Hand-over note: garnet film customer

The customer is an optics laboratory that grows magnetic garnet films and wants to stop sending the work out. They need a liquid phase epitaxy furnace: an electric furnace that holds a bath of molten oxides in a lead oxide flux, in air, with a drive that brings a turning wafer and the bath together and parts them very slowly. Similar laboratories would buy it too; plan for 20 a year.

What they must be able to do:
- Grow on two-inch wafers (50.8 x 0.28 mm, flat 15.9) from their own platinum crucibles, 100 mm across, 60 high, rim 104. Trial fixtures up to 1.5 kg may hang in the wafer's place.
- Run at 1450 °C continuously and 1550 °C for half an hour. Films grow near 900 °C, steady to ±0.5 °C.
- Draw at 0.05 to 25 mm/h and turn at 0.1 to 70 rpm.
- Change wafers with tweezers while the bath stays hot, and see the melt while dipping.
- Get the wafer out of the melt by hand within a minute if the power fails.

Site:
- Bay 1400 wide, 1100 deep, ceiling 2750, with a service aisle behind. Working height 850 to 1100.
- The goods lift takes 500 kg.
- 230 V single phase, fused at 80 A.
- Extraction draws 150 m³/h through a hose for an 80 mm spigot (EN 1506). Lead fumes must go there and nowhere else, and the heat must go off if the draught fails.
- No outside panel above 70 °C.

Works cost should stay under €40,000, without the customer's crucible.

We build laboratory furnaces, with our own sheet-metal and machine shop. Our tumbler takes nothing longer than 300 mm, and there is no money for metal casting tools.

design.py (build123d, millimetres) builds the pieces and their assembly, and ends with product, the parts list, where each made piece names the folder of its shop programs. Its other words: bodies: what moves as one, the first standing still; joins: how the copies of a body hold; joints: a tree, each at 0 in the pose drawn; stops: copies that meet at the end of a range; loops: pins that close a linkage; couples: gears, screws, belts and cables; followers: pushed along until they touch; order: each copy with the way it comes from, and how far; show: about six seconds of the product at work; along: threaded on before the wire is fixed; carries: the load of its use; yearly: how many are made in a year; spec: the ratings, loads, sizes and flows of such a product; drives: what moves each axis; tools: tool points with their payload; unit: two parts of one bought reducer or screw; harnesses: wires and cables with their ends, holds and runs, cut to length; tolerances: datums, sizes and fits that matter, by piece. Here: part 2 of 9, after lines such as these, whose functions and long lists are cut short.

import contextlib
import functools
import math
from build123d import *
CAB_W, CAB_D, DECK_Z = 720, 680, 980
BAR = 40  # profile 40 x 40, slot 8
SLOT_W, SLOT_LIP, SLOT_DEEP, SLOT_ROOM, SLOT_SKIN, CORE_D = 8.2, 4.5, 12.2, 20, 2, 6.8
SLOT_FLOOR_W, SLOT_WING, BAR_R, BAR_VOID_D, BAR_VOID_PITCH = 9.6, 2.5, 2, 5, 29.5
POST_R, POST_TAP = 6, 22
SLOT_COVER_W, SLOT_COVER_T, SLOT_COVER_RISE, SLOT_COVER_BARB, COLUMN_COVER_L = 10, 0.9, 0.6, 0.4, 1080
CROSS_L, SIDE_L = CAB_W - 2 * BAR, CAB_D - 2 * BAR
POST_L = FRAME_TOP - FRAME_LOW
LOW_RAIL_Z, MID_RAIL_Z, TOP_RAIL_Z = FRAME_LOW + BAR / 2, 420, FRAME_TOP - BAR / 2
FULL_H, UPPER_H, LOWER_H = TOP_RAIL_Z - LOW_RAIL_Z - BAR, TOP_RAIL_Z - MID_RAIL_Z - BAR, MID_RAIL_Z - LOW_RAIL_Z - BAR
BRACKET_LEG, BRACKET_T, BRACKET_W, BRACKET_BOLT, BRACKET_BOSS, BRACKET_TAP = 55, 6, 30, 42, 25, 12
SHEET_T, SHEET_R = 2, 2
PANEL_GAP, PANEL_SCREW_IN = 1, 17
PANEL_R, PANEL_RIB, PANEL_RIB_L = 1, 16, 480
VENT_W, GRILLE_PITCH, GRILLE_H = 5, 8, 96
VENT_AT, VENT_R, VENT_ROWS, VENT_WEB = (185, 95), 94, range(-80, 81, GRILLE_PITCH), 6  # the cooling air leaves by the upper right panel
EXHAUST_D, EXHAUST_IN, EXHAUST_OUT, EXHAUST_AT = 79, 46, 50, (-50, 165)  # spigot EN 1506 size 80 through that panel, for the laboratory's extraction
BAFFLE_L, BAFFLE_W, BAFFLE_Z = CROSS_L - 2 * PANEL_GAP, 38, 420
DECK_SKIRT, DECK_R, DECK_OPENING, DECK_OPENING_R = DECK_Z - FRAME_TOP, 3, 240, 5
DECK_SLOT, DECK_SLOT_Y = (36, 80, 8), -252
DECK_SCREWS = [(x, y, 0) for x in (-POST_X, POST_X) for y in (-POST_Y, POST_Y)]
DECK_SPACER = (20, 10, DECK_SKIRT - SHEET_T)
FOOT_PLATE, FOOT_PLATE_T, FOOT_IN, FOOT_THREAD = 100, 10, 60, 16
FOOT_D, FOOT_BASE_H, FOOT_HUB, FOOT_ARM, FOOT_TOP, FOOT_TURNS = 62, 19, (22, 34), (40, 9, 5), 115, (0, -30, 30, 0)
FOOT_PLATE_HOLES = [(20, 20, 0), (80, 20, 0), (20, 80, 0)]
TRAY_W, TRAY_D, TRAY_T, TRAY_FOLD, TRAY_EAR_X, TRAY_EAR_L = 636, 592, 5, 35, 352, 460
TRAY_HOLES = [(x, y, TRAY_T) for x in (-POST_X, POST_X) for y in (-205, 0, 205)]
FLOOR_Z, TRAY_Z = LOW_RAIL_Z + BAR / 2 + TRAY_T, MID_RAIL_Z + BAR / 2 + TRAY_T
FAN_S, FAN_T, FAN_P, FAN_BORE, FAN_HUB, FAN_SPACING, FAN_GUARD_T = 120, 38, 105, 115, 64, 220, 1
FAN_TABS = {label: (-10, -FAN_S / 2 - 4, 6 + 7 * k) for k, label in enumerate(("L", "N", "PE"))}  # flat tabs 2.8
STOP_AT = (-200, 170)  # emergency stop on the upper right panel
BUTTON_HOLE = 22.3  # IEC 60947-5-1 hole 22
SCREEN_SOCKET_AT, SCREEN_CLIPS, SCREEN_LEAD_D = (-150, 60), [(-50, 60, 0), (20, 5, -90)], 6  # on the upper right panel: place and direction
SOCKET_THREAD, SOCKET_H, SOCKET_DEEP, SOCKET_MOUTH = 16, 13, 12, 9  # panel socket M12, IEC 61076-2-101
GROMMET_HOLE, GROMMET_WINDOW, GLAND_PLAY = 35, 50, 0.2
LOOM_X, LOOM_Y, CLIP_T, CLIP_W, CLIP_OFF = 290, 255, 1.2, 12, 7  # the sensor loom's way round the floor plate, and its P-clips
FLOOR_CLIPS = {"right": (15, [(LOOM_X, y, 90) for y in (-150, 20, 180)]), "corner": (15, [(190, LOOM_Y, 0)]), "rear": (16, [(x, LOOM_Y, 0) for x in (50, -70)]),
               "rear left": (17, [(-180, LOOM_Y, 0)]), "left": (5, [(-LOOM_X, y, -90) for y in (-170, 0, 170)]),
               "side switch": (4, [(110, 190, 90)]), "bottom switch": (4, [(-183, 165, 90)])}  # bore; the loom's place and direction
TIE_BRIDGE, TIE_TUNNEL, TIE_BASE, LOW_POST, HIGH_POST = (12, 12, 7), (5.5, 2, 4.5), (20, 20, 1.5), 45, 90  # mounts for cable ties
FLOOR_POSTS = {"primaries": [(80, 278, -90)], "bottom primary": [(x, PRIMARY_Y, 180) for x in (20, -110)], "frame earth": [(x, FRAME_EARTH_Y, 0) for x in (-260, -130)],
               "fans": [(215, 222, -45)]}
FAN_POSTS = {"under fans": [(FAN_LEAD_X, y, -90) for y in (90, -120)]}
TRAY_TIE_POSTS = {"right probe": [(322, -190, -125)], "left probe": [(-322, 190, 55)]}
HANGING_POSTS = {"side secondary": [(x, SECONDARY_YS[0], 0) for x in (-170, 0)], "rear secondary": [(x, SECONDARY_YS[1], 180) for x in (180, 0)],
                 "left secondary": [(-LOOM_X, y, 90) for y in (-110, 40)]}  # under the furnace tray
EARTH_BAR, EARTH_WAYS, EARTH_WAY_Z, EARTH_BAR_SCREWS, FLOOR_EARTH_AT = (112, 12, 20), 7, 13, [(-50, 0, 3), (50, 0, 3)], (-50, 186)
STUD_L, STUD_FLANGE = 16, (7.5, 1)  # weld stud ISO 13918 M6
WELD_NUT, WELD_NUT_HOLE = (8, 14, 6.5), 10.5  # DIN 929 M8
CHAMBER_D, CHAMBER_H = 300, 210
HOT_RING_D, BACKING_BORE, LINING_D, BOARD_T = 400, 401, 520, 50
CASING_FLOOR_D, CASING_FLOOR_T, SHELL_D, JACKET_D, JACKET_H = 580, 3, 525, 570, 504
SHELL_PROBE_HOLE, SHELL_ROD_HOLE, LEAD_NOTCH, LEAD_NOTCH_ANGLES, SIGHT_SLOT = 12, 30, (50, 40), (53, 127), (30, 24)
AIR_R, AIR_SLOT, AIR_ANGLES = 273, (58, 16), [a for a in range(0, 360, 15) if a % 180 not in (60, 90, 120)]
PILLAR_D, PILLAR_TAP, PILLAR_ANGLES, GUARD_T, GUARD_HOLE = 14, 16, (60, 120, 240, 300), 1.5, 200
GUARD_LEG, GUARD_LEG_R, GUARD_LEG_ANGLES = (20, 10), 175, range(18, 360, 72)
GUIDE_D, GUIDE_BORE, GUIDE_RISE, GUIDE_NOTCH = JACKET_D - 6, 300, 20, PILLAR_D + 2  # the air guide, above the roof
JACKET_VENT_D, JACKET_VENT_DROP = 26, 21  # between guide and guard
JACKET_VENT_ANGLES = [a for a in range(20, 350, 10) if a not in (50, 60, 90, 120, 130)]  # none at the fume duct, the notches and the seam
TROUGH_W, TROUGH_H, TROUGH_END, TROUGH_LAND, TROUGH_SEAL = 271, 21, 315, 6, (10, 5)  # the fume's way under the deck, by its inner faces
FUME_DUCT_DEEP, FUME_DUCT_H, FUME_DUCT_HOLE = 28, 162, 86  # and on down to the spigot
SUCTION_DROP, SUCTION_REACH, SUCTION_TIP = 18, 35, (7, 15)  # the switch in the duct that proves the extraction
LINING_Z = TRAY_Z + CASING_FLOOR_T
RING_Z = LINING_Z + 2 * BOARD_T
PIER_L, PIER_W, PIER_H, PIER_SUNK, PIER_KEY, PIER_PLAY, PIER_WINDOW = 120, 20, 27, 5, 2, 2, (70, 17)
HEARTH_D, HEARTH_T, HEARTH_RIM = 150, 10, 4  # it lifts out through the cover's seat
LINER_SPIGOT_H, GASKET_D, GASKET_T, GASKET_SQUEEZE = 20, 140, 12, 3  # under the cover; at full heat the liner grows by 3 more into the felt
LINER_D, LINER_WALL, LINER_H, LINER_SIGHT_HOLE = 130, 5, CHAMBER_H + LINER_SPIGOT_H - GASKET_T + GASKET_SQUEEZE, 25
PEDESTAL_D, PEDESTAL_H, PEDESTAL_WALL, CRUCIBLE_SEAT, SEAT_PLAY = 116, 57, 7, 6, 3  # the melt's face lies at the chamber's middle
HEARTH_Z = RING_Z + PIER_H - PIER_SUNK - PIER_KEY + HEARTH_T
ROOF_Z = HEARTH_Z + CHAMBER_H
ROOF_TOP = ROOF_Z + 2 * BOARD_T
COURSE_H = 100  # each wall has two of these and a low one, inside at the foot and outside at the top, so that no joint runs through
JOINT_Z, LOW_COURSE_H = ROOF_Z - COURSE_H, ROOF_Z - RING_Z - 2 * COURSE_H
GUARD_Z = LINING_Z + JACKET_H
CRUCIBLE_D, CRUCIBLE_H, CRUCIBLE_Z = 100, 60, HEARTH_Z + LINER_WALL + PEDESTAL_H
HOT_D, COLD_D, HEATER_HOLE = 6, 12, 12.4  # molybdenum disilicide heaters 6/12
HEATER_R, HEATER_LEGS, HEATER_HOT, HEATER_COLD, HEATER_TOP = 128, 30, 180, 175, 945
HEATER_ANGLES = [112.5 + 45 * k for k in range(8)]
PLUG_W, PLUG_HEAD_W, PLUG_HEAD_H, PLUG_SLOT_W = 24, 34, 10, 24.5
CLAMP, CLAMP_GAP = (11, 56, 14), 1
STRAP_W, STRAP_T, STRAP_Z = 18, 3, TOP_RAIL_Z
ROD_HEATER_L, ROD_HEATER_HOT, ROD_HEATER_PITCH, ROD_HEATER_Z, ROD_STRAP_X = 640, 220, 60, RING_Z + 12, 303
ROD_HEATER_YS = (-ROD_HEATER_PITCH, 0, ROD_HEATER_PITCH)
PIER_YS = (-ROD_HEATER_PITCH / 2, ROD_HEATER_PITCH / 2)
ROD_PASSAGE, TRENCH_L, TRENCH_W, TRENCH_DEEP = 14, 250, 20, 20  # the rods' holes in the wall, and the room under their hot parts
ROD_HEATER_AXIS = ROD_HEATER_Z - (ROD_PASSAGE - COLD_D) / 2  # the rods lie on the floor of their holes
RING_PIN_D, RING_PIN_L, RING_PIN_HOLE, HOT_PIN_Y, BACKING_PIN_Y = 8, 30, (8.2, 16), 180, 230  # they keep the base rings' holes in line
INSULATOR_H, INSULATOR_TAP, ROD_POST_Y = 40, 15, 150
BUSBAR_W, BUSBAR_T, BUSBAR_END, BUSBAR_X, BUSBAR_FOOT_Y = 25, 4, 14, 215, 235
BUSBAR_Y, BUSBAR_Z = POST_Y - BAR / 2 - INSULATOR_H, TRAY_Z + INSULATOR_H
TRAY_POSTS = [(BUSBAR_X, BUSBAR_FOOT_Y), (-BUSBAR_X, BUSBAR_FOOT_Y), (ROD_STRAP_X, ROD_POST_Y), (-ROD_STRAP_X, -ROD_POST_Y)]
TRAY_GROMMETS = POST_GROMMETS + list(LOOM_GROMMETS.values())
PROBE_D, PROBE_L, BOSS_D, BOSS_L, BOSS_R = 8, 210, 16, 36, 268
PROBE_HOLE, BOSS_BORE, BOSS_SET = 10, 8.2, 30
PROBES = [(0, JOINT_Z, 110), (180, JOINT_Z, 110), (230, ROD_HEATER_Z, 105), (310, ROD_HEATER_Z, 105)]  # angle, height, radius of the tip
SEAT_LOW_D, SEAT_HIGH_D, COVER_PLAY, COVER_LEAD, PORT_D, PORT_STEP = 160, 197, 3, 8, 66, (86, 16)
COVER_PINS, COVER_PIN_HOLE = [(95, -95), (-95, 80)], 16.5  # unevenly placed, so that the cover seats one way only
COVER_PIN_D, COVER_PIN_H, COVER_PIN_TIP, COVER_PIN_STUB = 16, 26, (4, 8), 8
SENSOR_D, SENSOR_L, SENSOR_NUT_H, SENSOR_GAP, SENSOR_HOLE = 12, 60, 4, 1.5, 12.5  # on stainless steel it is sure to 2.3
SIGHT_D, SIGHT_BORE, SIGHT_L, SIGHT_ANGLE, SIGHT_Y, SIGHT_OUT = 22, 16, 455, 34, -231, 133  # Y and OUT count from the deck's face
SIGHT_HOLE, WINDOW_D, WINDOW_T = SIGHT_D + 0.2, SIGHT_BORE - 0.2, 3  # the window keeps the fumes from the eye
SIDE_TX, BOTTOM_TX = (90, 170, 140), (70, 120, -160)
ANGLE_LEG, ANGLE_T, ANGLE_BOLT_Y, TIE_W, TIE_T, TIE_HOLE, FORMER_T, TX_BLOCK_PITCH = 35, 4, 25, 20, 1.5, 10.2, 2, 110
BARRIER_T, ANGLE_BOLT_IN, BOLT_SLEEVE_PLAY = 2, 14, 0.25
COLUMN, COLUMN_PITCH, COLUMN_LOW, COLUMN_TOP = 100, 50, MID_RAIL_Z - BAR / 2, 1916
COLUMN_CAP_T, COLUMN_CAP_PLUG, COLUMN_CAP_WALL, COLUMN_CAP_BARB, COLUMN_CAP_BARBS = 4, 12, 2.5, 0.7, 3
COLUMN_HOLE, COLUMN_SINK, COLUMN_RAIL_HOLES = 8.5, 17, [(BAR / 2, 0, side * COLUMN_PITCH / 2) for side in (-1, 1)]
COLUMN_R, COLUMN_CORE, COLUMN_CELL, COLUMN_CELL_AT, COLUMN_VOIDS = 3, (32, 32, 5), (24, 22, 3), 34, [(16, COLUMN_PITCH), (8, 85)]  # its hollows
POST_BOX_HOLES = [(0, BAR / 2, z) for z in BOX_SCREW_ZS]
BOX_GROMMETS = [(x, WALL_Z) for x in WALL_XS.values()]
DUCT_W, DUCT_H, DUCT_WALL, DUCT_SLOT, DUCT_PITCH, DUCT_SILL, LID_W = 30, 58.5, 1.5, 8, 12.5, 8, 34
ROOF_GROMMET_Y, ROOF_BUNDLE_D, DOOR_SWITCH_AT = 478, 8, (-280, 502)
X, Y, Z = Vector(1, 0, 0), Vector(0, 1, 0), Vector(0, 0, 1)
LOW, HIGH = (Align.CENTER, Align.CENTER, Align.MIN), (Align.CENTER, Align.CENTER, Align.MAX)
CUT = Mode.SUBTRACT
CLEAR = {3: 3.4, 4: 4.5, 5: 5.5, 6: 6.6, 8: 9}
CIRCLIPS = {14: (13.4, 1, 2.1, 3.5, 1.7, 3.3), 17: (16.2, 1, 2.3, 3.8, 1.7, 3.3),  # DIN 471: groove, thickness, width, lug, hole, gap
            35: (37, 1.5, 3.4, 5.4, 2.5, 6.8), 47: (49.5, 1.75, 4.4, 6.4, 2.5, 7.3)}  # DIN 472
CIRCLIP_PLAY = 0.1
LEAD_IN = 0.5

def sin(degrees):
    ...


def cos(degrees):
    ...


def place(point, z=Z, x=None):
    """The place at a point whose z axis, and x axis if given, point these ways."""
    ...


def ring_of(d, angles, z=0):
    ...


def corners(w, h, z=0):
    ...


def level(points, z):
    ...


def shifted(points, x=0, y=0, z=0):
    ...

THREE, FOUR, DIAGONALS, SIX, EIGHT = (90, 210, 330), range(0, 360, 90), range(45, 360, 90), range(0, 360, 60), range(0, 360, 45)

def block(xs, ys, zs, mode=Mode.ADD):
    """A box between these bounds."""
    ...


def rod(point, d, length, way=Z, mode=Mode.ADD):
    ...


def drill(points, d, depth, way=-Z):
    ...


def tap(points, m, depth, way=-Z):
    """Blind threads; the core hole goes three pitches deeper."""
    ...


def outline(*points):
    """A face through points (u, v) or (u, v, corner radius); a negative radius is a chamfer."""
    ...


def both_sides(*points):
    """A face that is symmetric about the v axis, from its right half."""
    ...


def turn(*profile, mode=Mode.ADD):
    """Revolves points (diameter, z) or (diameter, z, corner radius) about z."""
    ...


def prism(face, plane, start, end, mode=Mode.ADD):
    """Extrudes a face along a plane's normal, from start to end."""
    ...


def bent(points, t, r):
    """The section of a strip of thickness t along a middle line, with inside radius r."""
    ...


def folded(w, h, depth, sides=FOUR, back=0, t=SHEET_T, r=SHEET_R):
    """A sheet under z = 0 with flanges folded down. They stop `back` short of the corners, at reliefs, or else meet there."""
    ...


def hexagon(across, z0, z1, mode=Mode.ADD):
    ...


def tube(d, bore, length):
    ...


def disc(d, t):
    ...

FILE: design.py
def make_bore_circlip(d):
    groove, t, width, lug, hole, gap = CIRCLIPS[d]
    outer = groove / 2
    reach, across = outer - lug + hole, gap / 2 + hole
    angle = math.degrees(math.asin(across / reach))
    with BuildPart() as ring:
        with BuildSketch() as flat:
            Circle(outer + width)
            with Locations((0, -0.2 * width)):
                Circle(outer - 0.8 * width, mode=CUT)
            with Locations(Rot(0, 0, angle) * Pos(-gap / 4, -outer)):
                Rectangle(2 * hole + gap / 2, 2 * lug)
            mirror(about=Plane.YZ)
            Circle(outer, mode=Mode.INTERSECT)
            Rectangle(gap, groove, align=(Align.CENTER, Align.MAX), mode=CUT)
            fillet(flat.vertices(), 0.2 * width)
            with Locations(*[(side * across, -reach * cos(angle)) for side in (-1, 1)]):
                Circle(hole / 2, mode=CUT)
        extrude(amount=t)
    return ring.part


def make_shaft_circlip(d):
    groove, t, width, lug, hole, gap = CIRCLIPS[d]
    inner, across = groove / 2, gap / 2 + hole
    with BuildPart() as ring:
        with BuildSketch() as flat:
            with Locations((0, 0.2 * width)):
                Circle(inner + 0.8 * width)
            with Locations((-across, -0.6 * inner), (across, -0.6 * inner)):
                Rectangle(2 * hole, inner + lug, align=(Align.CENTER, Align.MAX))
            Circle(inner + lug, mode=Mode.INTERSECT)
            Circle(inner, mode=CUT)
            Rectangle(gap, inner + 2 * lug, align=(Align.CENTER, Align.MAX), mode=CUT)
            fillet(flat.vertices(), 0.15 * width)
            with Locations(*[(side * across, -math.sqrt((inner + lug - hole) ** 2 - across ** 2)) for side in (-1, 1)]):
                Circle(hole / 2, mode=CUT)
        extrude(amount=t)
    return ring.part


def circlip_groove(d, face, side):
    """Diameter, and from and to, of the groove for a circlip above (1) or under (-1) a bearing's face."""
    groove, t, *_ = CIRCLIPS[d]
    return groove, (face - side * CIRCLIP_PLAY, face + side * t)


def recess(d, heights, beside):
    turn((d, heights[0]), (beside, heights[0]), (beside, heights[1]), (d, heights[1]), mode=CUT)


def make_grease_nipple():  # DIN 3405 A, flush
    with BuildPart() as nipple:
        turn((0, -5), (6, -5, -0.6), (6, 0), (0, 0))
        hexagon(7, 0, 2.8)
        turn((0, 1.3), (2, 1.3), (6, 2.8), (0, 2.8), mode=CUT)
        drill([(0, 0, -5)], 2.5, 5, Z)
    return nipple.part


def make_grommet(t):
    with BuildPart() as grommet:
        turn((26, 2.2), (42, 2.2, 1), (42, 0), (GROMMET_HOLE, 0), (GROMMET_HOLE, -t), (38, -t), (34, -t - 3), (26, -t - 3))
    return grommet.part


def make_roof_grommet():
    """Its membrane closes round the cables, so that nothing drops into the box."""
    with BuildPart() as grommet:
        add(make_grommet(SHEET_T))
        rod((0, 0, 0), GROMMET_HOLE, 1.5)
        Hole(ROOF_BUNDLE_D / 2)
    return grommet.part


def make_gland(m, across, height, cord):
    with BuildPart() as gland:
        neck = 0.24 * height
        turn((0, -9), (m, -9), (m, neck + 1), (across - 1.5, neck + 1), (across - 1.5, height, across / 6), (0, height))
        hexagon(across, 0, neck)
        hexagon(across, neck + 1, 0.64 * height)
        Hole(cord / 2 + 0.2)
        drill([(0, 0, height / 2)], 0.8 * m, height / 4, Z)
    return gland.part


def make_gland_seal(m, _, height, cord):
    """The dome nut squeezes it on the cord."""
    with BuildPart() as seal:
        rod((0, 0, height / 2), 0.8 * m, height / 4)
        Hole(cord / 2 - 0.3)
    return seal.part


# tubular cable lugs: hole, palm's width and thickness, reach from the hole, barrel's outside, bore and length
LUGS = {"Lug 50 M8": (8.4, 19, 2.8, 34, 12.6, 8, 17), "Earth lug 16 M8": (8.4, 13, 2, 23.5, 7.5, 5.5, 11),
        "Earth lug 16 M6": (6.4, 12, 2, 24, 7.5, 5.5, 11), "Earth lug 6 M6": (6.4, 10, 1.7, 18, 5.5, 3.8, 8)}


def make_lug(hole, palm, t, reach, d, bore, barrel):
    with BuildPart() as lug:
        extrude(outline((-palm / 2, -palm / 2, 0.45 * palm), (hole, -palm / 2), (reach - barrel, -d / 4), (reach - barrel, d / 4), (hole, palm / 2), (-palm / 2, palm / 2, 0.45 * palm)), t)
        prism(outline((hole, t), (reach - barrel, t), (reach - barrel, 0.9 * d)), Plane.XZ, -d / 4, d / 4)
        rod((reach, 0, d / 2 + 0.1), d, barrel + 0.5, -X)
        drill([(reach, 0, d / 2 + 0.1)], bore, barrel - 0.5, -X)
        Hole(hole / 2)
    return lug.part


def make_earth_stud():
    with BuildPart() as stud:
        d, t = STUD_FLANGE
        turn((0, 0), (d, 0), (d, t), (6, t), (6, STUD_L - 0.6), (4.8, STUD_L), (0, STUD_L))
    return stud.part


EARTH_WAY_XS = [DUCT_PITCH * (k - EARTH_WAYS // 2) for k in range(EARTH_WAYS)]


def make_earth_bar():
    with BuildPart() as bar:
        long, wide, high = EARTH_BAR
        Box(long, wide, 3, align=LOW)
        Box(DUCT_PITCH * EARTH_WAYS, wide, high, align=LOW)
        for x in EARTH_WAY_XS:
            rod((x, 0, high), 8, 3)  # clamping screws
        drill([(x, -wide / 2, EARTH_WAY_Z) for x in EARTH_WAY_XS], 7, wide, Y)
        drill(EARTH_BAR_SCREWS, CLEAR[5], 3)
    return bar.part


def make_p_clip(d):
    """Its screw lies on the z axis; the cables run along x."""
    with BuildPart() as clip:
        eye = Vector(-CLIP_W / 2, d / 2 + CLIP_OFF, d / 2 + CLIP_T)
        extrude(both_sides((CLIP_W / 2, -CLIP_W / 2, 4), (CLIP_W / 2, eye.Y)), 2 * CLIP_T)
        rod(eye, d + 2 * CLIP_T, CLIP_W, X)
        drill([eye], d, CLIP_W, X)
        Hole(CLEAR[5] / 2)
    return clip.part


def clip_at(d, point, normal, way):
    """The place of a P-clip whose cables pass over this point of a face."""
    return place(point, normal, way) * Pos(0, -d / 2 - CLIP_OFF)


def tie_bridge(top):
    """The cables lie on it along x, and their tie passes under it."""
    (long, wide, high), (tunnel, floor, ceiling) = TIE_BRIDGE, TIE_TUNNEL
    block((-long / 2, long / 2), (-wide / 2, wide / 2), (top - high, top))
    block((-tunnel / 2, tunnel / 2), (-wide / 2, wide / 2), (top - high + floor, top - high + ceiling), CUT)


def make_tie_post(height):
    with BuildPart() as post:
        turn((0, -TRAY_T), (5, -TRAY_T, -0.5), (5, 0), (0, 0))
        hexagon(10, 0, height - TIE_BRIDGE[2])
        tie_bridge(height)
    return post.part


def make_slot_tie_mount():
    """Its legs snap in behind the lips of a slot whose face is z = 0."""
    with BuildPart() as mount:
        tie_bridge(TIE_BRIDGE[2])
        leg, tip = SLOT_W / 2, -SLOT_LIP - 1.5
        prism(both_sides((leg, 1), (leg, -SLOT_LIP), (leg + SLOT_COVER_BARB, -SLOT_LIP), (leg - SLOT_COVER_BARB, tip), (leg - SLOT_COVER_T, tip), (leg - SLOT_COVER_T, 0)),
              Plane.YZ, -TIE_BRIDGE[0] / 2, TIE_BRIDGE[0] / 2)
    return mount.part


def make_tie_base():
    with BuildPart() as base:
        Box(*TIE_BASE, align=LOW)
        tie_bridge(TIE_BRIDGE[2])
    return base.part


def make_panel_socket():
    """Its cable is potted in at the back."""
    with BuildPart() as socket:
        turn((0, -SOCKET_DEEP), (SOCKET_THREAD, -SOCKET_DEEP, -0.6), (SOCKET_THREAD, 0), (15, 0), (15, SOCKET_H), (12, SOCKET_H), (12, SOCKET_H - SOCKET_MOUTH),
             (8, SOCKET_H - SOCKET_MOUTH), (8, SOCKET_H), (0, SOCKET_H))
        hexagon(19, 0, 3)
    return socket.part


def make_spring_washer(d, bore, t):
    """Drawn flat, as its screw or nut presses it."""
    with BuildPart() as washer:
        add(tube(d, bore, t))
        block((0, d), (-0.3, 0.3), (0, t), CUT)
    return washer.part


def make_eye_bolt():  # DIN 580 M8
    with BuildPart() as bolt:
        turn((0, -13), (6.5, -13), (8, -12.2), (8, 0), (20, 0), (20, 2.7), (4.5, 6), (0, 6))
        with Locations(place((0, 0, 18.2), Y)):
            Torus(14, 4)
    return bolt.part


# ================================================================ frame and skin
def t_slot(half, closed=False):
    """A slot 8 in the face at v = half; a closed one lies under a skin."""
    mouth, lip, floor = half - SLOT_SKIN * closed, half - SLOT_LIP, half - SLOT_DEEP
    return both_sides((SLOT_FLOOR_W / 2, floor), (SLOT_ROOM / 2, lip - SLOT_WING), (SLOT_ROOM / 2, lip), (SLOT_W / 2, lip), (SLOT_W / 2, mouth))


@functools.cache
def bar_section(corner_post=False):
    """Profile 40 x 40; a corner post is closed toward +x and +y."""
    with BuildSketch() as section:
        half = BAR / 2
        add(outline((half, half, POST_R if corner_post else BAR_R), (-half, half, BAR_R), (-half, -half, BAR_R), (half, -half, BAR_R)))
        for angle in FOUR:
            add(t_slot(half, corner_post and angle in (0, 270)), rotation=angle, mode=CUT)
        Circle(CORE_D / 2, mode=CUT)
        with GridLocations(BAR_VOID_PITCH, BAR_VOID_PITCH, 2, 2):
            Circle(BAR_VOID_D / 2, mode=CUT)
    return section.face()


@functools.cache
def column_section():
    with BuildSketch() as section:
        RectangleRounded(COLUMN, COLUMN, COLUMN_R)
        with Locations(*[Rot(0, 0, angle) * Pos(side * COLUMN_PITCH / 2, 0) for angle in FOUR for side in (-1, 1)]):
            add(t_slot(COLUMN / 2), mode=CUT)
        for d, pitch in COLUMN_VOIDS:
            with GridLocations(pitch, pitch, 2, 2):
                Circle(d / 2, mode=CUT)
        with PolarLocations(COLUMN_CELL_AT, 4):
            RectangleRounded(*COLUMN_CELL, mode=CUT)
        RectangleRounded(*COLUMN_CORE, mode=CUT)  # the puller's cables run up here
    return section.face()


def make_front_post():
    with BuildPart() as post:
        extrude(bar_section(True), POST_L / 2, both=True)
        for way in (Z, -Z):
            drill([way * (POST_L / 2)], 8, POST_TAP, -way)  # M8 for foot plate and deck
    return post.part


def make_rear_post():
    with BuildPart() as post:
        add(make_front_post())
        drill(POST_BOX_HOLES, CLEAR[6], SLOT_DEEP, -Y)
        drill(POST_BOX_HOLES, 6, BAR - SLOT_DEEP, -Y)  # M6 through the core, for the electrical box
    return post.part


def make_side_rail():
    with BuildPart() as rail:
        extrude(bar_section(), SIDE_L / 2, both=True)
    return rail.part


def make_cross_rail():
    with BuildPart() as rail:
        extrude(bar_section(), CROSS_L / 2, both=True)
    return rail.part


def make_column_rail():
    with BuildPart() as rail:
        add(make_cross_rail())
        drill(COLUMN_RAIL_HOLES, COLUMN_HOLE, BAR, -X)
        drill(COLUMN_RAIL_HOLES, COLUMN_SINK, SLOT_DEEP, -X)  # the washers bear on the core
    return rail.part


def make_column():
    with BuildPart() as column:
        extrude(column_section(), (COLUMN_TOP - COLUMN_LOW) / 2, both=True)
    return column.part


def make_column_cap():
    """Its barbed plug is drawn as the column's middle chamber squeezes it; the cables leave over its rounded mouth."""
    with BuildPart() as cap:
        with BuildSketch():
            RectangleRounded(COLUMN, COLUMN, COLUMN_R)
        extrude(amount=COLUMN_CAP_T)
        pitch = COLUMN_CAP_PLUG / COLUMN_CAP_BARBS
        for k in range(COLUMN_CAP_BARBS):
            with BuildSketch(Plane.XY.offset(-(k + 0.25) * pitch), mode=Mode.PRIVATE) as crest:
                RectangleRounded(*COLUMN_CORE)
            extrude(crest.sketch, 0.25 * pitch)
            extrude(crest.sketch, -0.75 * pitch, taper=math.degrees(math.atan2(COLUMN_CAP_BARB, 0.75 * pitch)))
        with BuildSketch():
            RectangleRounded(*COLUMN_CORE)
            offset(amount=-COLUMN_CAP_WALL)
        extrude(amount=COLUMN_CAP_PLUG, both=True, mode=CUT)
        fillet(cap.edges().group_by(Axis.Z)[-1], COLUMN_CAP_T / 2)
    return cap.part


def make_slot_cover(length):
    """Along x; its legs snap in behind the lips of a slot whose face is z = 0."""
    with BuildPart() as cover:
        edge, leg, tip = SLOT_COVER_W / 2, SLOT_W / 2, -SLOT_LIP - 1.5
        prism(both_sides((edge - SLOT_COVER_RISE, SLOT_COVER_RISE), (edge, 0), (leg, 0), (leg, -SLOT_LIP), (leg + SLOT_COVER_BARB, -SLOT_LIP), (leg - SLOT_COVER_BARB, tip),
                         (leg - SLOT_COVER_T, tip), (leg - SLOT_COVER_T, SLOT_COVER_RISE - SLOT_COVER_T)), Plane.YZ, 0, length)
    return cover.part


def bracket_section():
    leg, t, boss = BRACKET_LEG, BRACKET_T, BRACKET_BOSS
    return outline((0, 0, 1), (leg, 0), (leg, t, 2), (boss, t, 3), (boss, boss, 8), (t, boss, 3), (t, leg, 2), (0, leg))


def make_corner_bracket():
    """Joins a rail to a post; its boss takes a panel's corner screw."""
    with BuildPart() as bracket:
        extrude(bracket_section(), BRACKET_W / 2, both=True)
        drill([(BRACKET_BOLT, 0, 0)], CLEAR[8], BRACKET_T, Y)
        drill([(0, BRACKET_BOLT, 0)], CLEAR[8], BRACKET_T, X)
        tap([(PANEL_SCREW_IN, PANEL_SCREW_IN, BRACKET_W / 2)], 5, BRACKET_TAP)
    return bracket.part


def make_foot_plate():
    with BuildPart() as plate:
        side = FOOT_PLATE
        extrude(outline((0, 0, POST_R), (side, 0, 2), (side, FOOT_IN, 2), (FOOT_IN, side, 2), (0, side, 2)), FOOT_PLATE_T)
        with Locations((FOOT_IN, FOOT_IN)):
            Hole(FOOT_THREAD / 2)
        with Locations(*[place(p, -Z) for p in FOOT_PLATE_HOLES]):
            CounterSinkHole(CLEAR[8] / 2, 1.12 * 8, counter_sink_angle=90)
    return plate.part


def make_foot():
    """The stem, which a hand turns by its three arms."""
    with BuildPart() as foot:
        (hub, neck), (reach, wide, thick) = FOOT_HUB, FOOT_ARM
        turn((0, FOOT_BASE_H), (hub, FOOT_BASE_H), (hub, neck, -2), (FOOT_THREAD, neck), (FOOT_THREAD, FOOT_TOP, -1), (0, FOOT_TOP))
        with BuildSketch(Plane.XY.offset(FOOT_BASE_H + 1)):
            with PolarLocations(reach / 2, 3):
                SlotOverall(reach, wide)
        extrude(amount=thick)
    return foot.part


def make_foot_pad():
    with BuildPart() as pad:
        turn((0, 0), (FOOT_D, 0, -1), (FOOT_D, 12, 7), (FOOT_HUB[0], FOOT_BASE_H), (0, FOOT_BASE_H))
    return pad.part


def panel(w, h):
    """A panel for an opening w x h, its outer face on z = 0."""
    with BuildSketch(mode=Mode.PRIVATE) as blank:
        RectangleRounded(w - 2 * PANEL_GAP, h - 2 * PANEL_GAP, PANEL_R)
    extrude(blank.sketch, -SHEET_T)
    drill(corners(w - 2 * PANEL_SCREW_IN, h - 2 * PANEL_SCREW_IN), CLEAR[5], SHEET_T)


def make_panel_rib():
    """An angle that is welded behind a panel, between its corner screws, so that the sheet doesn't drum."""
    with BuildPart() as rib:
        web, mid = (PANEL_RIB - SHEET_T) / 2, SHEET_T / 2
        prism(bent([(-PANEL_RIB / 2, mid), (web, mid), (web, PANEL_RIB)], SHEET_T, SHEET_R), Plane.YZ, -PANEL_RIB_L / 2, PANEL_RIB_L / 2)
    return rib.part


def make_air_baffle():
    """Welded behind the front panel, it reaches to the furnace tray, so that the fans' air has to go up the jacket."""
    with BuildPart() as baffle:
        web, mid = (PANEL_RIB - SHEET_T) / 2, SHEET_T / 2
        prism(bent([(-PANEL_RIB / 2, mid), (web, mid), (web, BAFFLE_W)], SHEET_T, SHEET_R), Plane.YZ, -BAFFLE_L / 2, BAFFLE_L / 2)
    return baffle.part


def make_exhaust_spigot():
    """Welded through its panel; its inner end plugs into the fume duct. 150 m3/h draw room air into the deck's opening at 0.7 m/s."""
    return tube(EXHAUST_D, EXHAUST_D - 2 * SHEET_T, EXHAUST_IN + EXHAUST_OUT)


def make_front_panel():
    with BuildPart() as sheet:
        panel(CROSS_L, FULL_H)
    return sheet.part


def make_upper_left_panel():
    with BuildPart() as sheet:
        panel(SIDE_L, UPPER_H)
    return sheet.part


def make_lower_left_panel():
    with BuildPart() as sheet:
        panel(SIDE_L, LOWER_H)
    return sheet.part


SCREEN_CLIP_PLACES = [clip_at(SCREEN_LEAD_D, (x, y, 0), Z, (cos(angle), sin(angle), 0)) for x, y, angle in SCREEN_CLIPS]


def make_upper_right_panel():
    with BuildPart() as sheet:
        panel(SIDE_L, UPPER_H)
        with BuildSketch(Plane(Vector(VENT_AT))):
            for y in VENT_ROWS:
                length = round(math.sqrt(VENT_R ** 2 - y * y)) - VENT_WEB / 2
                with Locations(*[(side * (length + VENT_WEB) / 2, y) for side in (-1, 1)]):
                    SlotOverall(length, VENT_W)
        extrude(amount=-SHEET_T, mode=CUT)
        drill([EXHAUST_AT], EXHAUST_D + GLAND_PLAY, SHEET_T)
        drill([SCREEN_SOCKET_AT], SOCKET_THREAD + GLAND_PLAY, SHEET_T)
        drill([clip.position for clip in SCREEN_CLIP_PLACES], CLEAR[5], SHEET_T)
        drill([STOP_AT], BUTTON_HOLE, SHEET_T)
    return sheet.part


def make_lower_right_panel():
    with BuildPart() as sheet:
        panel(SIDE_L, LOWER_H)
        for x in (-FAN_SPACING / 2, FAN_SPACING / 2):
            with BuildSketch():
                for y in range(-GRILLE_H // 2, GRILLE_H // 2 + 1, GRILLE_PITCH):
                    with Locations((x, y)):
                        SlotOverall(2 * round(math.sqrt((FAN_BORE / 2) ** 2 - y * y)) - 2, VENT_W)
            extrude(amount=-SHEET_T, mode=CUT)
            drill(shifted(corners(FAN_P, FAN_P), x), CLEAR[4], SHEET_T)
    return sheet.part


def make_upper_rear_panel():
    with BuildPart() as sheet:
        panel(CROSS_L, UPPER_H)
    return sheet.part


def make_lower_rear_panel():
    with BuildPart() as sheet:
        panel(CROSS_L, LOWER_H)
        drill([(-x, z - (LOW_RAIL_Z + MID_RAIL_Z) / 2) for x, z in BOX_GROMMETS], GROMMET_WINDOW, SHEET_T)
    return sheet.part


def make_deck():
    with BuildPart() as deck:
        folded(CAB_W, CAB_D, DECK_SKIRT, r=DECK_R)
        with BuildSketch():
            RectangleRounded(DECK_OPENING, DECK_OPENING, DECK_OPENING_R)
            with Locations((0, DECK_SLOT_Y)):
                RectangleRounded(*DECK_SLOT)
        extrude(amount=-SHEET_T, mode=CUT)
        drill(DECK_SCREWS, CLEAR[8], SHEET_T)
    return deck.part


def make_deck_spacer():
    """Welded under the deck; it stands on a post."""
    return tube(*DECK_SPACER)


def tray():
    """A plate with folds at front and rear, whose ears lie on the side rails at z = 0."""
    edge, top, low = (TRAY_D - TRAY_T) / 2, TRAY_T / 2, TRAY_T - TRAY_FOLD
    prism(bent([(-edge, low), (-edge, top), (edge, top), (edge, low)], TRAY_T, TRAY_T), Plane.YZ, -TRAY_W / 2, TRAY_W / 2)
    extrude(both_sides((TRAY_EAR_X, -TRAY_EAR_L / 2, 5), (TRAY_EAR_X, TRAY_EAR_L / 2, 5)), TRAY_T)
    drill(TRAY_HOLES, CLEAR[8], TRAY_T)


def transformer_feet(tongue, stack, x):
    return shifted(corners(2.5 * tongue - 2 * ANGLE_BOLT_IN, stack + 2 * ANGLE_BOLT_Y), x)


TRANSFORMER_FEET = transformer_feet(*SIDE_TX) + transformer_feet(*BOTTOM_TX)
FLOOR_CLIP_PLACES = {row: (d, [clip_at(d, (x, y, FLOOR_Z), Z, (cos(angle), sin(angle), 0)) for x, y, angle in spots]) for row, (d, spots) in FLOOR_CLIPS.items()}
FLOOR_FITTINGS = level([*[tuple(clip.position) for _, clips in FLOOR_CLIP_PLACES.values() for clip in clips], *sum([*FLOOR_POSTS.values(), *FAN_POSTS.values()], []),
                        *map(tuple, shifted(EARTH_BAR_SCREWS, *FLOOR_EARTH_AT))], TRAY_T)
TRAY_FITTINGS = level(sum([*TRAY_TIE_POSTS.values(), *HANGING_POSTS.values()], []), TRAY_T)

def make_floor_plate():
    with BuildPart() as plate:
        tray()
        drill(TRANSFORMER_FEET, WELD_NUT_HOLE, TRAY_T, Z)
        drill(FLOOR_FITTINGS, 5, TRAY_T)  # M5
    return plate.part


def air_slots(t):
    """The cooling air's way into the gap between shell and jacket, and the pillars' screw holes."""
    with BuildSketch(mode=Mode.PRIVATE) as slots:
        with Locations(*[Rot(0, 0, a) * Pos(AIR_R, 0) for a in AIR_ANGLES]):
            SlotOverall(*AIR_SLOT, rotation=90)
    extrude(slots.sketch, t, mode=CUT)
    drill(ring_of(2 * AIR_R, PILLAR_ANGLES, t), CLEAR[8], t)


def make_furnace_tray():
    with BuildPart() as plate:
        tray()
        air_slots(TRAY_T)
        drill(level(TRAY_POSTS, TRAY_T), CLEAR[8], TRAY_T)
        drill(level(TRAY_GROMMETS, TRAY_T), GROMMET_HOLE, TRAY_T)
        drill(TRAY_FITTINGS, 5, TRAY_T)  # M5
    return plate.part


def make_fan_frame():
    with BuildPart() as frame:
        with BuildSketch(Plane.XY, Plane.XY.offset(FAN_T - 5)):
            RectangleRounded(FAN_S, FAN_S, 6)
        extrude(amount=5)
        Cylinder(FAN_S / 2 - 0.2, FAN_T, align=LOW)
        block((-10, 4), (-FAN_S / 2 - 8, 2 - FAN_S / 2), (0, 26))  # the terminal board
        with Locations(*FAN_TABS.values()):
            Box(7, 2.8, 0.5, align=(Align.MAX, Align.CENTER, Align.CENTER))
        Hole(FAN_BORE / 2)
        Cylinder(FAN_HUB / 2, 5, align=LOW)
        with PolarLocations((FAN_HUB + FAN_BORE) / 4, 3, -90):
            Box((FAN_BORE - FAN_HUB) / 2 + 2, 5, 5, align=LOW)
        with GridLocations(FAN_P, FAN_P, 2, 2):
            Cylinder(4.5, FAN_T, align=LOW)
            Hole(2.15)
    return frame.part


def make_fan_guard():
    with BuildPart() as guard:
        with BuildSketch():
            for d in range(FAN_S, 20, -16):
                Circle(d / 2)
                Circle(d / 2 - 2, mode=CUT)
            with PolarLocations(41, 4, 45):
                Rectangle(60, 3)
            with GridLocations(FAN_P, FAN_P, 2, 2):
                Circle(5)
                Circle(CLEAR[4] / 2, mode=CUT)
        extrude(amount=-FAN_GUARD_T)
    return guard.part


def make_fan_rotor():
    with BuildPart() as rotor:
        turn((0, 5.1), (FAN_HUB, 5.1), (FAN_HUB, FAN_T - 3, 1.5), (0, FAN_T - 3))
        with Locations((0, 0, 19)), PolarLocations(39, 5):
            Box(27, 36, 1.5, rotation=(40, 0, 0))
    return rotor.part


# ================================================================ furnace
SIGHT_WAY = Vector(0, -sin(SIGHT_ANGLE), cos(SIGHT_ANGLE))
SIGHT_FOOT = Vector(0, SIGHT_Y, DECK_Z) + SIGHT_WAY * (SIGHT_OUT - SIGHT_L)
EXHAUST_Z = (MID_RAIL_Z + TOP_RAIL_Z) / 2 + EXHAUST_AT[1]
SUCTION_AT = Vector(TROUGH_W / 2, -SUCTION_DROP, -FUME_DUCT_DEEP / 2 - GUARD_T)  # on the inner face of the duct's front flange
LINER_SPIGOT_D = LINER_D - 2 * LINER_WALL - COVER_PLAY


def radial(angle):
    return Vector(cos(angle), sin(angle), 0)


def sight_line(foot, z):
    """The sight tube's axis at the height z above a board's foot."""
    return SIGHT_FOOT + SIGHT_WAY * ((foot + z - SIGHT_FOOT.Z) / SIGHT_WAY.Z) - Z * foot


def wall_holes(foot, heater_d, probe_d):
    """Passages for the rod heaters and thermocouples through a wall that stands at the height `foot`."""
    if heater_d:
        drill([(JACKET_D / 2, y, ROD_HEATER_Z - foot) for y in ROD_HEATER_YS], heater_d, JACKET_D, -X)
    for angle, z, tip in PROBES:
        drill([radial(angle) * tip + Z * (z - foot)], probe_d, PROBE_L, radial(angle))


def make_casing_floor():
    with BuildPart() as floor:
        Cylinder(CASING_FLOOR_D / 2, CASING_FLOOR_T, align=LOW)
        air_slots(CASING_FLOOR_T)
    return floor.part


def rod_windows(d):
    """Wide, so that the live rods stay clear of the sheet; through the jacket's, air blows on their straps."""
    for y in ROD_HEATER_YS:
        for side in (-1, 1):
            drill([Z * (ROD_HEATER_Z - LINING_Z)], SHELL_ROD_HOLE, d, Vector(side * math.sqrt(d ** 2 / 4 - y ** 2), y))


def make_casing_shell():
    with BuildPart() as shell:
        add(tube(SHELL_D, SHELL_D - 2 * SHEET_T, ROOF_TOP - LINING_Z))
        wall_holes(LINING_Z, 0, SHELL_PROBE_HOLE)
        rod_windows(SHELL_D)
    return shell.part


def make_casing_jacket():
    """Leads the cooling air up the shell; it leaves by the holes under the rim, when it has crossed the heaters' ends."""
    with BuildPart() as jacket:
        add(tube(JACKET_D, JACKET_D - 2 * SHEET_T, JACKET_H))
        rod_windows(JACKET_D)
        with Locations(*[Rot(0, 0, a) * Pos(JACKET_D / 2, 0, JACKET_H) for a in LEAD_NOTCH_ANGLES]):
            Box(10 * SHEET_T, *LEAD_NOTCH, align=HIGH, mode=CUT)  # notches for the lead straps
        wall_holes(LINING_Z, 0, BOSS_D)
        with Locations(*[place(radial(a) * (JACKET_D / 2) + Z * (JACKET_H - JACKET_VENT_DROP), radial(a), Z) for a in JACKET_VENT_ANGLES]):
            Cylinder(JACKET_VENT_D / 2, 4 * SHEET_T, mode=CUT)
    return jacket.part


def make_probe_boss():
    with BuildPart() as boss:
        turn((BOSS_BORE, 0), (BOSS_D, 0), (BOSS_D, BOSS_L - LEAD_IN), (BOSS_D - 2 * LEAD_IN, BOSS_L), (BOSS_BORE + 2 * LEAD_IN, BOSS_L), (BOSS_BORE, BOSS_L - LEAD_IN))
        drill([(0, 0, BOSS_SET)], 4, BOSS_D, X)  # M4
    return boss.part


def make_thermocouple():
    with BuildPart() as probe:
        turn((0, 0), (PROBE_D, 0, 3), (PROBE_D, PROBE_L), (30, PROBE_L), (30, PROBE_L + 14), (0, PROBE_L + 14))
        for y in (-8, 8):
            rod((0, y, PROBE_L + 14), 6, 6)  # terminals
    return probe.part


def make_guard_pillar():
    with BuildPart() as pillar:
        Cylinder(PILLAR_D / 2, JACKET_H, align=LOW)
        tap([(0, 0, JACKET_H)], 8, PILLAR_TAP)
        tap([(0, 0, 0)], 8, PILLAR_TAP, Z)
    return pillar.part


def sight_slot(z):
    """The sight tube's way through a sheet that lies at the height z."""
    with BuildSketch(mode=Mode.PRIVATE) as slot:
        with Locations((0, sight_line(z, GUARD_T / 2).Y)):
            SlotOverall(*SIGHT_SLOT, rotation=90)
    extrude(slot.sketch, GUARD_T, mode=CUT)


def make_terminal_guard():
    """A closed lid over the live ends, and the floor of the fume trough; the duct hangs under the notch in its tongue."""
    with BuildPart() as guard:
        half = TROUGH_W / 2
        Cylinder(JACKET_D / 2, GUARD_T, align=LOW)
        block((0, TROUGH_END), (-half - TROUGH_LAND, half + TROUGH_LAND), (0, GUARD_T))
        block((TROUGH_END - FUME_DUCT_DEEP + GUARD_T, TROUGH_END), (-half, half), (0, GUARD_T), CUT)
        Hole(GUARD_HOLE / 2)
        drill(ring_of(2 * AIR_R, PILLAR_ANGLES, GUARD_T), CLEAR[8], GUARD_T)
        drill(level(COVER_PINS, GUARD_T), COVER_PIN_STUB + 0.2, GUARD_T)
        sight_slot(GUARD_Z)
    return guard.part


def trough_wall(start, end):
    """A strip that is welded on edge on the guard; a sensor sits in it at the origin."""
    with BuildPart() as wall:
        block((start, end), (-TROUGH_H / 2, TROUGH_H / 2), (0, GUARD_T))
        Hole(SENSOR_HOLE / 2)
    return wall.part


def make_trough_side():
    return trough_wall(-TROUGH_W / 2, TROUGH_END)


def make_trough_end():
    return trough_wall(-TROUGH_W / 2 - TROUGH_LAND, TROUGH_W / 2 + TROUGH_LAND)


def make_trough_seal():
    """Sticks under the deck, at z = 0. It is drawn free; the trough's rim squeezes it by 1.5."""
    with BuildPart() as seal:
        (wide, thick), long, across = TROUGH_SEAL, TROUGH_END + TROUGH_W / 2 + GUARD_T, TROUGH_W + GUARD_T
        with BuildSketch():
            with Locations(((TROUGH_END - TROUGH_W / 2) / 2, 0)):
                Rectangle(long + wide, across + wide)
                Rectangle(long - wide, across - wide, mode=CUT)
        extrude(amount=-thick)
    return seal.part


def make_fume_duct():
    """A pan that is open toward +y, where it is welded under the guard; its corners are welded shut."""
    with BuildPart() as duct:
        folded(TROUGH_W + 2 * GUARD_T, 2 * FUME_DUCT_H, FUME_DUCT_DEEP, (0, 180, 270), t=GUARD_T, r=GUARD_T)
        block((-TROUGH_W, TROUGH_W), (0, FUME_DUCT_H), (-FUME_DUCT_DEEP, 0), CUT)
        drill([SUCTION_AT], SENSOR_HOLE, GUARD_T, X)
    return duct.part


def make_fume_duct_plate():
    """Closes duct and trough; y counts from the guard's underside."""
    with BuildPart() as plate:
        half = TROUGH_W / 2 + TROUGH_LAND
        extrude(both_sides((half, GUARD_T - FUME_DUCT_H - TROUGH_LAND, 3), (half, GUARD_T + TROUGH_H)), GUARD_T)
        drill([(EXHAUST_AT[0], EXHAUST_Z - GUARD_Z, GUARD_T)], FUME_DUCT_HOLE, GUARD_T)
    return plate.part


def make_duct_grommet():
    """The spigot spreads its lip."""
    with BuildPart() as grommet:
        hole, lip, t = FUME_DUCT_HOLE, EXHAUST_D - 0.8, GUARD_T
        turn((EXHAUST_D + 4, 2), (hole + 6, 2, 1), (hole + 6, 0), (hole, 0), (hole, -t), (hole + 3, -t), (hole - 1, -t - 2), (lip, -t - 2), (lip, -t))
    return grommet.part


def make_suction_switch():
    """Its heated tip, on z = 0, feels the air that passes in the duct: a choked hose, a stopped fan and a crust on the tip all read as too little."""
    with BuildPart() as switch:
        d, tip = SUCTION_TIP
        turn((0, 0), (d, 0, 2), (d, -tip), (SENSOR_D, -tip, -0.6), (SENSOR_D, -tip - 37), (10.5, -tip - 37), (10.5, -tip - SENSOR_L, -2), (0, -tip - SENSOR_L))
    return switch.part


def make_air_guide():
    """The cooling air goes in under it, up across the heaters' ends and their braids, and out over it."""
    with BuildPart() as guide:
        with BuildSketch():
            Circle(GUIDE_D / 2)
            Circle(GUIDE_BORE / 2, mode=CUT)
            with Locations(*[Rot(0, 0, a) * Pos(GUIDE_D / 2, 0) for a in PILLAR_ANGLES]):
                SlotCenterToCenter(GUIDE_D - 2 * AIR_R, GUIDE_NOTCH, mode=CUT)
        extrude(amount=GUARD_T)
        drill(ring_of(2 * GUARD_LEG_R, GUARD_LEG_ANGLES, GUARD_T), GUARD_LEG[0] + 0.2, GUARD_T)
        sight_slot(ROOF_TOP + GUIDE_RISE)
    return guide.part


def make_guard_leg():
    """Welded through the air guide; it stands on the roof, and keeps the warm guard from dishing onto the live ends."""
    return tube(*GUARD_LEG, GUARD_Z - ROOF_TOP)


def make_cover_pin():
    """Plug-welded in the guard; it locates the cover plate."""
    with BuildPart() as pin:
        tip, taper = COVER_PIN_TIP
        turn((0, -GUARD_T), (COVER_PIN_STUB, -GUARD_T), (COVER_PIN_STUB, 0), (COVER_PIN_D, 0), (COVER_PIN_D, COVER_PIN_H - taper), (tip, COVER_PIN_H), (0, COVER_PIN_H))
    return pin.part


def pier_seats(z, depth):
    with BuildSketch(Plane.XY.offset(z), mode=Mode.PRIVATE) as seats:
        with Locations(*[(0, y) for y in PIER_YS]):
            SlotOverall(PIER_L + PIER_PLAY, PIER_W + PIER_PLAY)
    extrude(seats.sketch, depth, mode=CUT)


def make_floor_board():
    return disc(LINING_D, BOARD_T)


def ring_pins(y, z=0):
    return [(0, -y, z), (0, y, z)]


def make_hearth_board():
    """Soft at heat, each rod heater's hot part hangs in a trench like a chain, 10 to 19 deep with 28 of room, and touches nothing."""
    with BuildPart() as board:
        Cylinder(LINING_D / 2, BOARD_T, align=LOW)
        pier_seats(BOARD_T, -PIER_SUNK)
        with BuildSketch(Plane.XY.offset(BOARD_T)):
            with Locations(*[(0, y) for y in ROD_HEATER_YS]):
                SlotOverall(TRENCH_L, TRENCH_W)
        extrude(amount=-TRENCH_DEEP, mode=CUT)
        drill(ring_pins(HOT_PIN_Y, BOARD_T) + ring_pins(BACKING_PIN_Y, BOARD_T), RING_PIN_D, RING_PIN_L / 2)
    return board.part


def course(d, bore, foot, high, pins=()):
    """A ring of the wall that stands at the height `foot`."""
    with BuildPart() as ring:
        add(tube(d, bore, high))
        wall_holes(foot, ROD_PASSAGE, PROBE_HOLE)
        if pins:
            drill(pins, *RING_PIN_HOLE, Z)
    return ring.part


def make_hot_base_ring():
    return course(HOT_RING_D, CHAMBER_D, RING_Z, LOW_COURSE_H, ring_pins(HOT_PIN_Y))


def make_hot_ring():
    """The side zone's thermocouples lie in grooves between two of these."""
    return course(HOT_RING_D, CHAMBER_D, JOINT_Z - COURSE_H, COURSE_H)


def make_backing_base_ring():
    return course(LINING_D, BACKING_BORE, RING_Z, COURSE_H, ring_pins(BACKING_PIN_Y))


def make_backing_ring():
    return course(LINING_D, BACKING_BORE, RING_Z + COURSE_H, COURSE_H)


def make_backing_top_ring():
    return tube(LINING_D, BACKING_BORE, LOW_COURSE_H)


def obround(width):
    """The section round both legs of a U heater, which lie along y."""
    with BuildSketch(mode=Mode.PRIVATE) as section:
        SlotCenterToCenter(HEATER_LEGS, width, rotation=90)
    return section.face()


def roof(seat_d, foot):
    add(tube(LINING_D, seat_d, BOARD_T))
    extrude([Rot(0, 0, a) * Pos(HEATER_R, 0) * obround(PLUG_SLOT_W) for a in HEATER_ANGLES], BOARD_T, mode=CUT)
    drill([sight_line(foot, -SIGHT_HOLE)], SIGHT_HOLE, SIGHT_L, SIGHT_WAY)


def make_roof_board():
    with BuildPart() as board:
        roof(SEAT_LOW_D, ROOF_Z)
    return board.part


def make_roof_backing():
    with BuildPart() as board:
        roof(SEAT_HIGH_D, ROOF_Z + BOARD_T)
    return board.part


def make_pier():
    """The middle rod heater shines through its window."""
    with BuildPart() as pier:
        wide, deep = PIER_WINDOW
        with BuildSketch():
            SlotOverall(PIER_L, PIER_W)
        extrude(amount=PIER_H)
        chamfer(pier.edges().filter_by(Plane.XY), 1)
        prism(both_sides((wide / 2, PIER_H - deep, 4), (wide / 2, PIER_H)), Plane.XZ, -PIER_W, PIER_W, CUT)
    return pier.part


def make_hearth():
    with BuildPart() as hearth:
        rim, seat = HEARTH_T + HEARTH_RIM, LINER_D + SEAT_PLAY
        turn((0, 0), (HEARTH_D, 0, -1), (HEARTH_D, rim, -1), (seat, rim, -2), (seat, HEARTH_T, 1), (0, HEARTH_T))
        pier_seats(0, PIER_KEY)
    return hearth.part


def make_liner():
    """A pot round the crucible that the cover's gasket shuts: it keeps the lead oxide from heaters and lining, and holds a spilt melt.
    The sight tube fills its one hole."""
    with BuildPart() as liner:
        bore = LINER_D - 2 * LINER_WALL
        turn((0, 0), (LINER_D, 0, 2), (LINER_D, LINER_H, -1), (bore, LINER_H, -1), (bore, LINER_WALL, 2), (0, LINER_WALL))
        drill([sight_line(HEARTH_Z, CHAMBER_H / 2)], LINER_SIGHT_HOLE, SIGHT_L, SIGHT_WAY)
    return liner.part


def make_liner_gasket():
    """A flat ring that is cemented round the cover plug's spigot; drawn as the cover's weight squeezes it on the liner's rim."""
    with BuildPart() as gasket:
        turn((LINER_SPIGOT_D, GASKET_SQUEEZE), (LINER_D + 2, GASKET_SQUEEZE), (GASKET_D, 0), (GASKET_D, GASKET_T), (LINER_SPIGOT_D, GASKET_T))
    return gasket.part


def make_pedestal():
    """A hollow stool that centres the crucible under the rod."""
    with BuildPart() as pedestal:
        rim, seat, bore, under = PEDESTAL_H + CRUCIBLE_SEAT, CRUCIBLE_D + SEAT_PLAY, PEDESTAL_D - 2 * PEDESTAL_WALL, PEDESTAL_H - PEDESTAL_WALL
        turn((0, under), (bore, under, 4), (bore, 0, -1), (PEDESTAL_D, 0, -1), (PEDESTAL_D, rim, -1), (seat, rim, -2), (seat, PEDESTAL_H, 2), (0, PEDESTAL_H))
    return pedestal.part


def make_crucible():
    with BuildPart() as crucible:
        d, h = CRUCIBLE_D, CRUCIBLE_H
        turn((0, 0), (d, 0, 5), (d, h - 1), (d + 4, h - 1), (d + 4, h), (d - 2, h), (d - 2, 1, 4), (0, 1))
    return crucible.part


LEGS = [(0, -HEATER_LEGS / 2), (0, HEATER_LEGS / 2)]


def make_u_heater():
    """Hangs from z = 0."""
    with BuildPart() as heater:
        half, knee = HEATER_LEGS / 2, (HEATER_LEGS + HOT_D) / 2 - HEATER_COLD - HEATER_HOT
        revolve(Pos(0, half, knee) * Face(Wire.make_circle(HOT_D / 2)), Axis((0, 0, knee), -X), 180)
        with Locations(*LEGS):
            add(stepped_leg(HEATER_COLD, -knee))
    return heater.part


def stepped_leg(cold, length):
    with BuildPart(mode=Mode.PRIVATE) as leg:
        turn((0, 0), (COLD_D, 0), (COLD_D, 15 - cold), (HOT_D, -cold), (HOT_D, -length), (0, -length))
    return leg.part


def make_rod_heater():
    with BuildPart() as heater:
        end, hot = ROD_HEATER_L / 2, ROD_HEATER_HOT / 2
        turn((0, -end), (COLD_D, -end), (COLD_D, -hot - 15), (HOT_D, -hot), (HOT_D, hot), (COLD_D, hot + 15), (COLD_D, end), (0, end))
    return heater.part


def make_heater_plug():
    with BuildPart() as plug:
        extrude(obround(PLUG_W), -2 * BOARD_T)
        extrude(obround(PLUG_HEAD_W), PLUG_HEAD_H)
        with Locations(*LEGS):
            Hole(HEATER_HOLE / 2)
    return plug.part


def make_heater_clamp():
    """One half; a screw between the legs draws two of them together."""
    with BuildPart() as clamp:
        deep, long, high = CLAMP
        block((CLAMP_GAP / 2, CLAMP_GAP / 2 + deep), (-long / 2, long / 2), (0, high))
        fillet(clamp.edges().filter_by(Axis.X), 2)
        drill(level(LEGS, high), COLD_D, high)
        drill([(0, 0, high / 2)], CLEAR[4], 2 * deep, X)
    return clamp.part


def strap(path, eyes):
    """Double braid along a path; at each eye (x, angle at which the braid leaves) its plies lie on both sides of a heater's terminal."""
    prism(bent(path, STRAP_T, 8), Plane.XY, -STRAP_W / 2, STRAP_W / 2)
    with Locations(*[Pos(x, 0) * Rot(0, 0, angle) for x, angle in eyes]):
        Cylinder((COLD_D + STRAP_T) / 2, STRAP_W)
        Hole(COLD_D / 2)
        Box(COLD_D, 6, STRAP_W, align=(Align.MAX, Align.CENTER, Align.CENTER), mode=CUT)


LINK_RISE = 35  # degrees at which a link strap leaves its terminals, so that it has slack
U_LINK_SPAN = 2 * (HEATER_R * sin(22.5) - HEATER_LEGS / 2 * cos(22.5))
LEAD_LEG = (Rot(0, 0, HEATER_ANGLES[-1]) * Pos(HEATER_R, HEATER_LEGS / 2)).position
LEAD_ANGLE = 60


def link_eyes(span):
    return [(-span / 2, LINK_RISE), (span / 2, 180 - LINK_RISE)]


def make_link_strap(span):
    with BuildPart() as link:
        end, rise = span / 2, radial(LINK_RISE) * 24
        strap([(-end, 0), (rise.X - end, rise.Y), (end - rise.X, rise.Y), (end, 0)], link_eyes(span))
    return link.part


def make_side_lead():
    with BuildPart() as lead:
        x, y = BUSBAR_X - LEAD_LEG.X, BUSBAR_Y - BUSBAR_T - STRAP_T / 2 - LEAD_LEG.Y
        strap([(0, 0), radial(LEAD_ANGLE) * 55, (110, 78), (x - 32, y), (x + 12, y)], [(0, LEAD_ANGLE)])
        drill([(x, y - STRAP_T, 0)], CLEAR[8], 2 * STRAP_T, Y)
    return lead.part


def make_bottom_lead():
    with BuildPart() as lead:
        x, y = ROD_POST_Y - ROD_HEATER_PITCH, BUSBAR_Z + STRAP_T / 2 - ROD_HEATER_AXIS
        strap([(0, 0), (35, 0), (x - 30, y), (x + 12, y)], [(0, 0)])
        drill([(x, y - STRAP_T, 0)], CLEAR[8], 2 * STRAP_T, Y)
    return lead.part
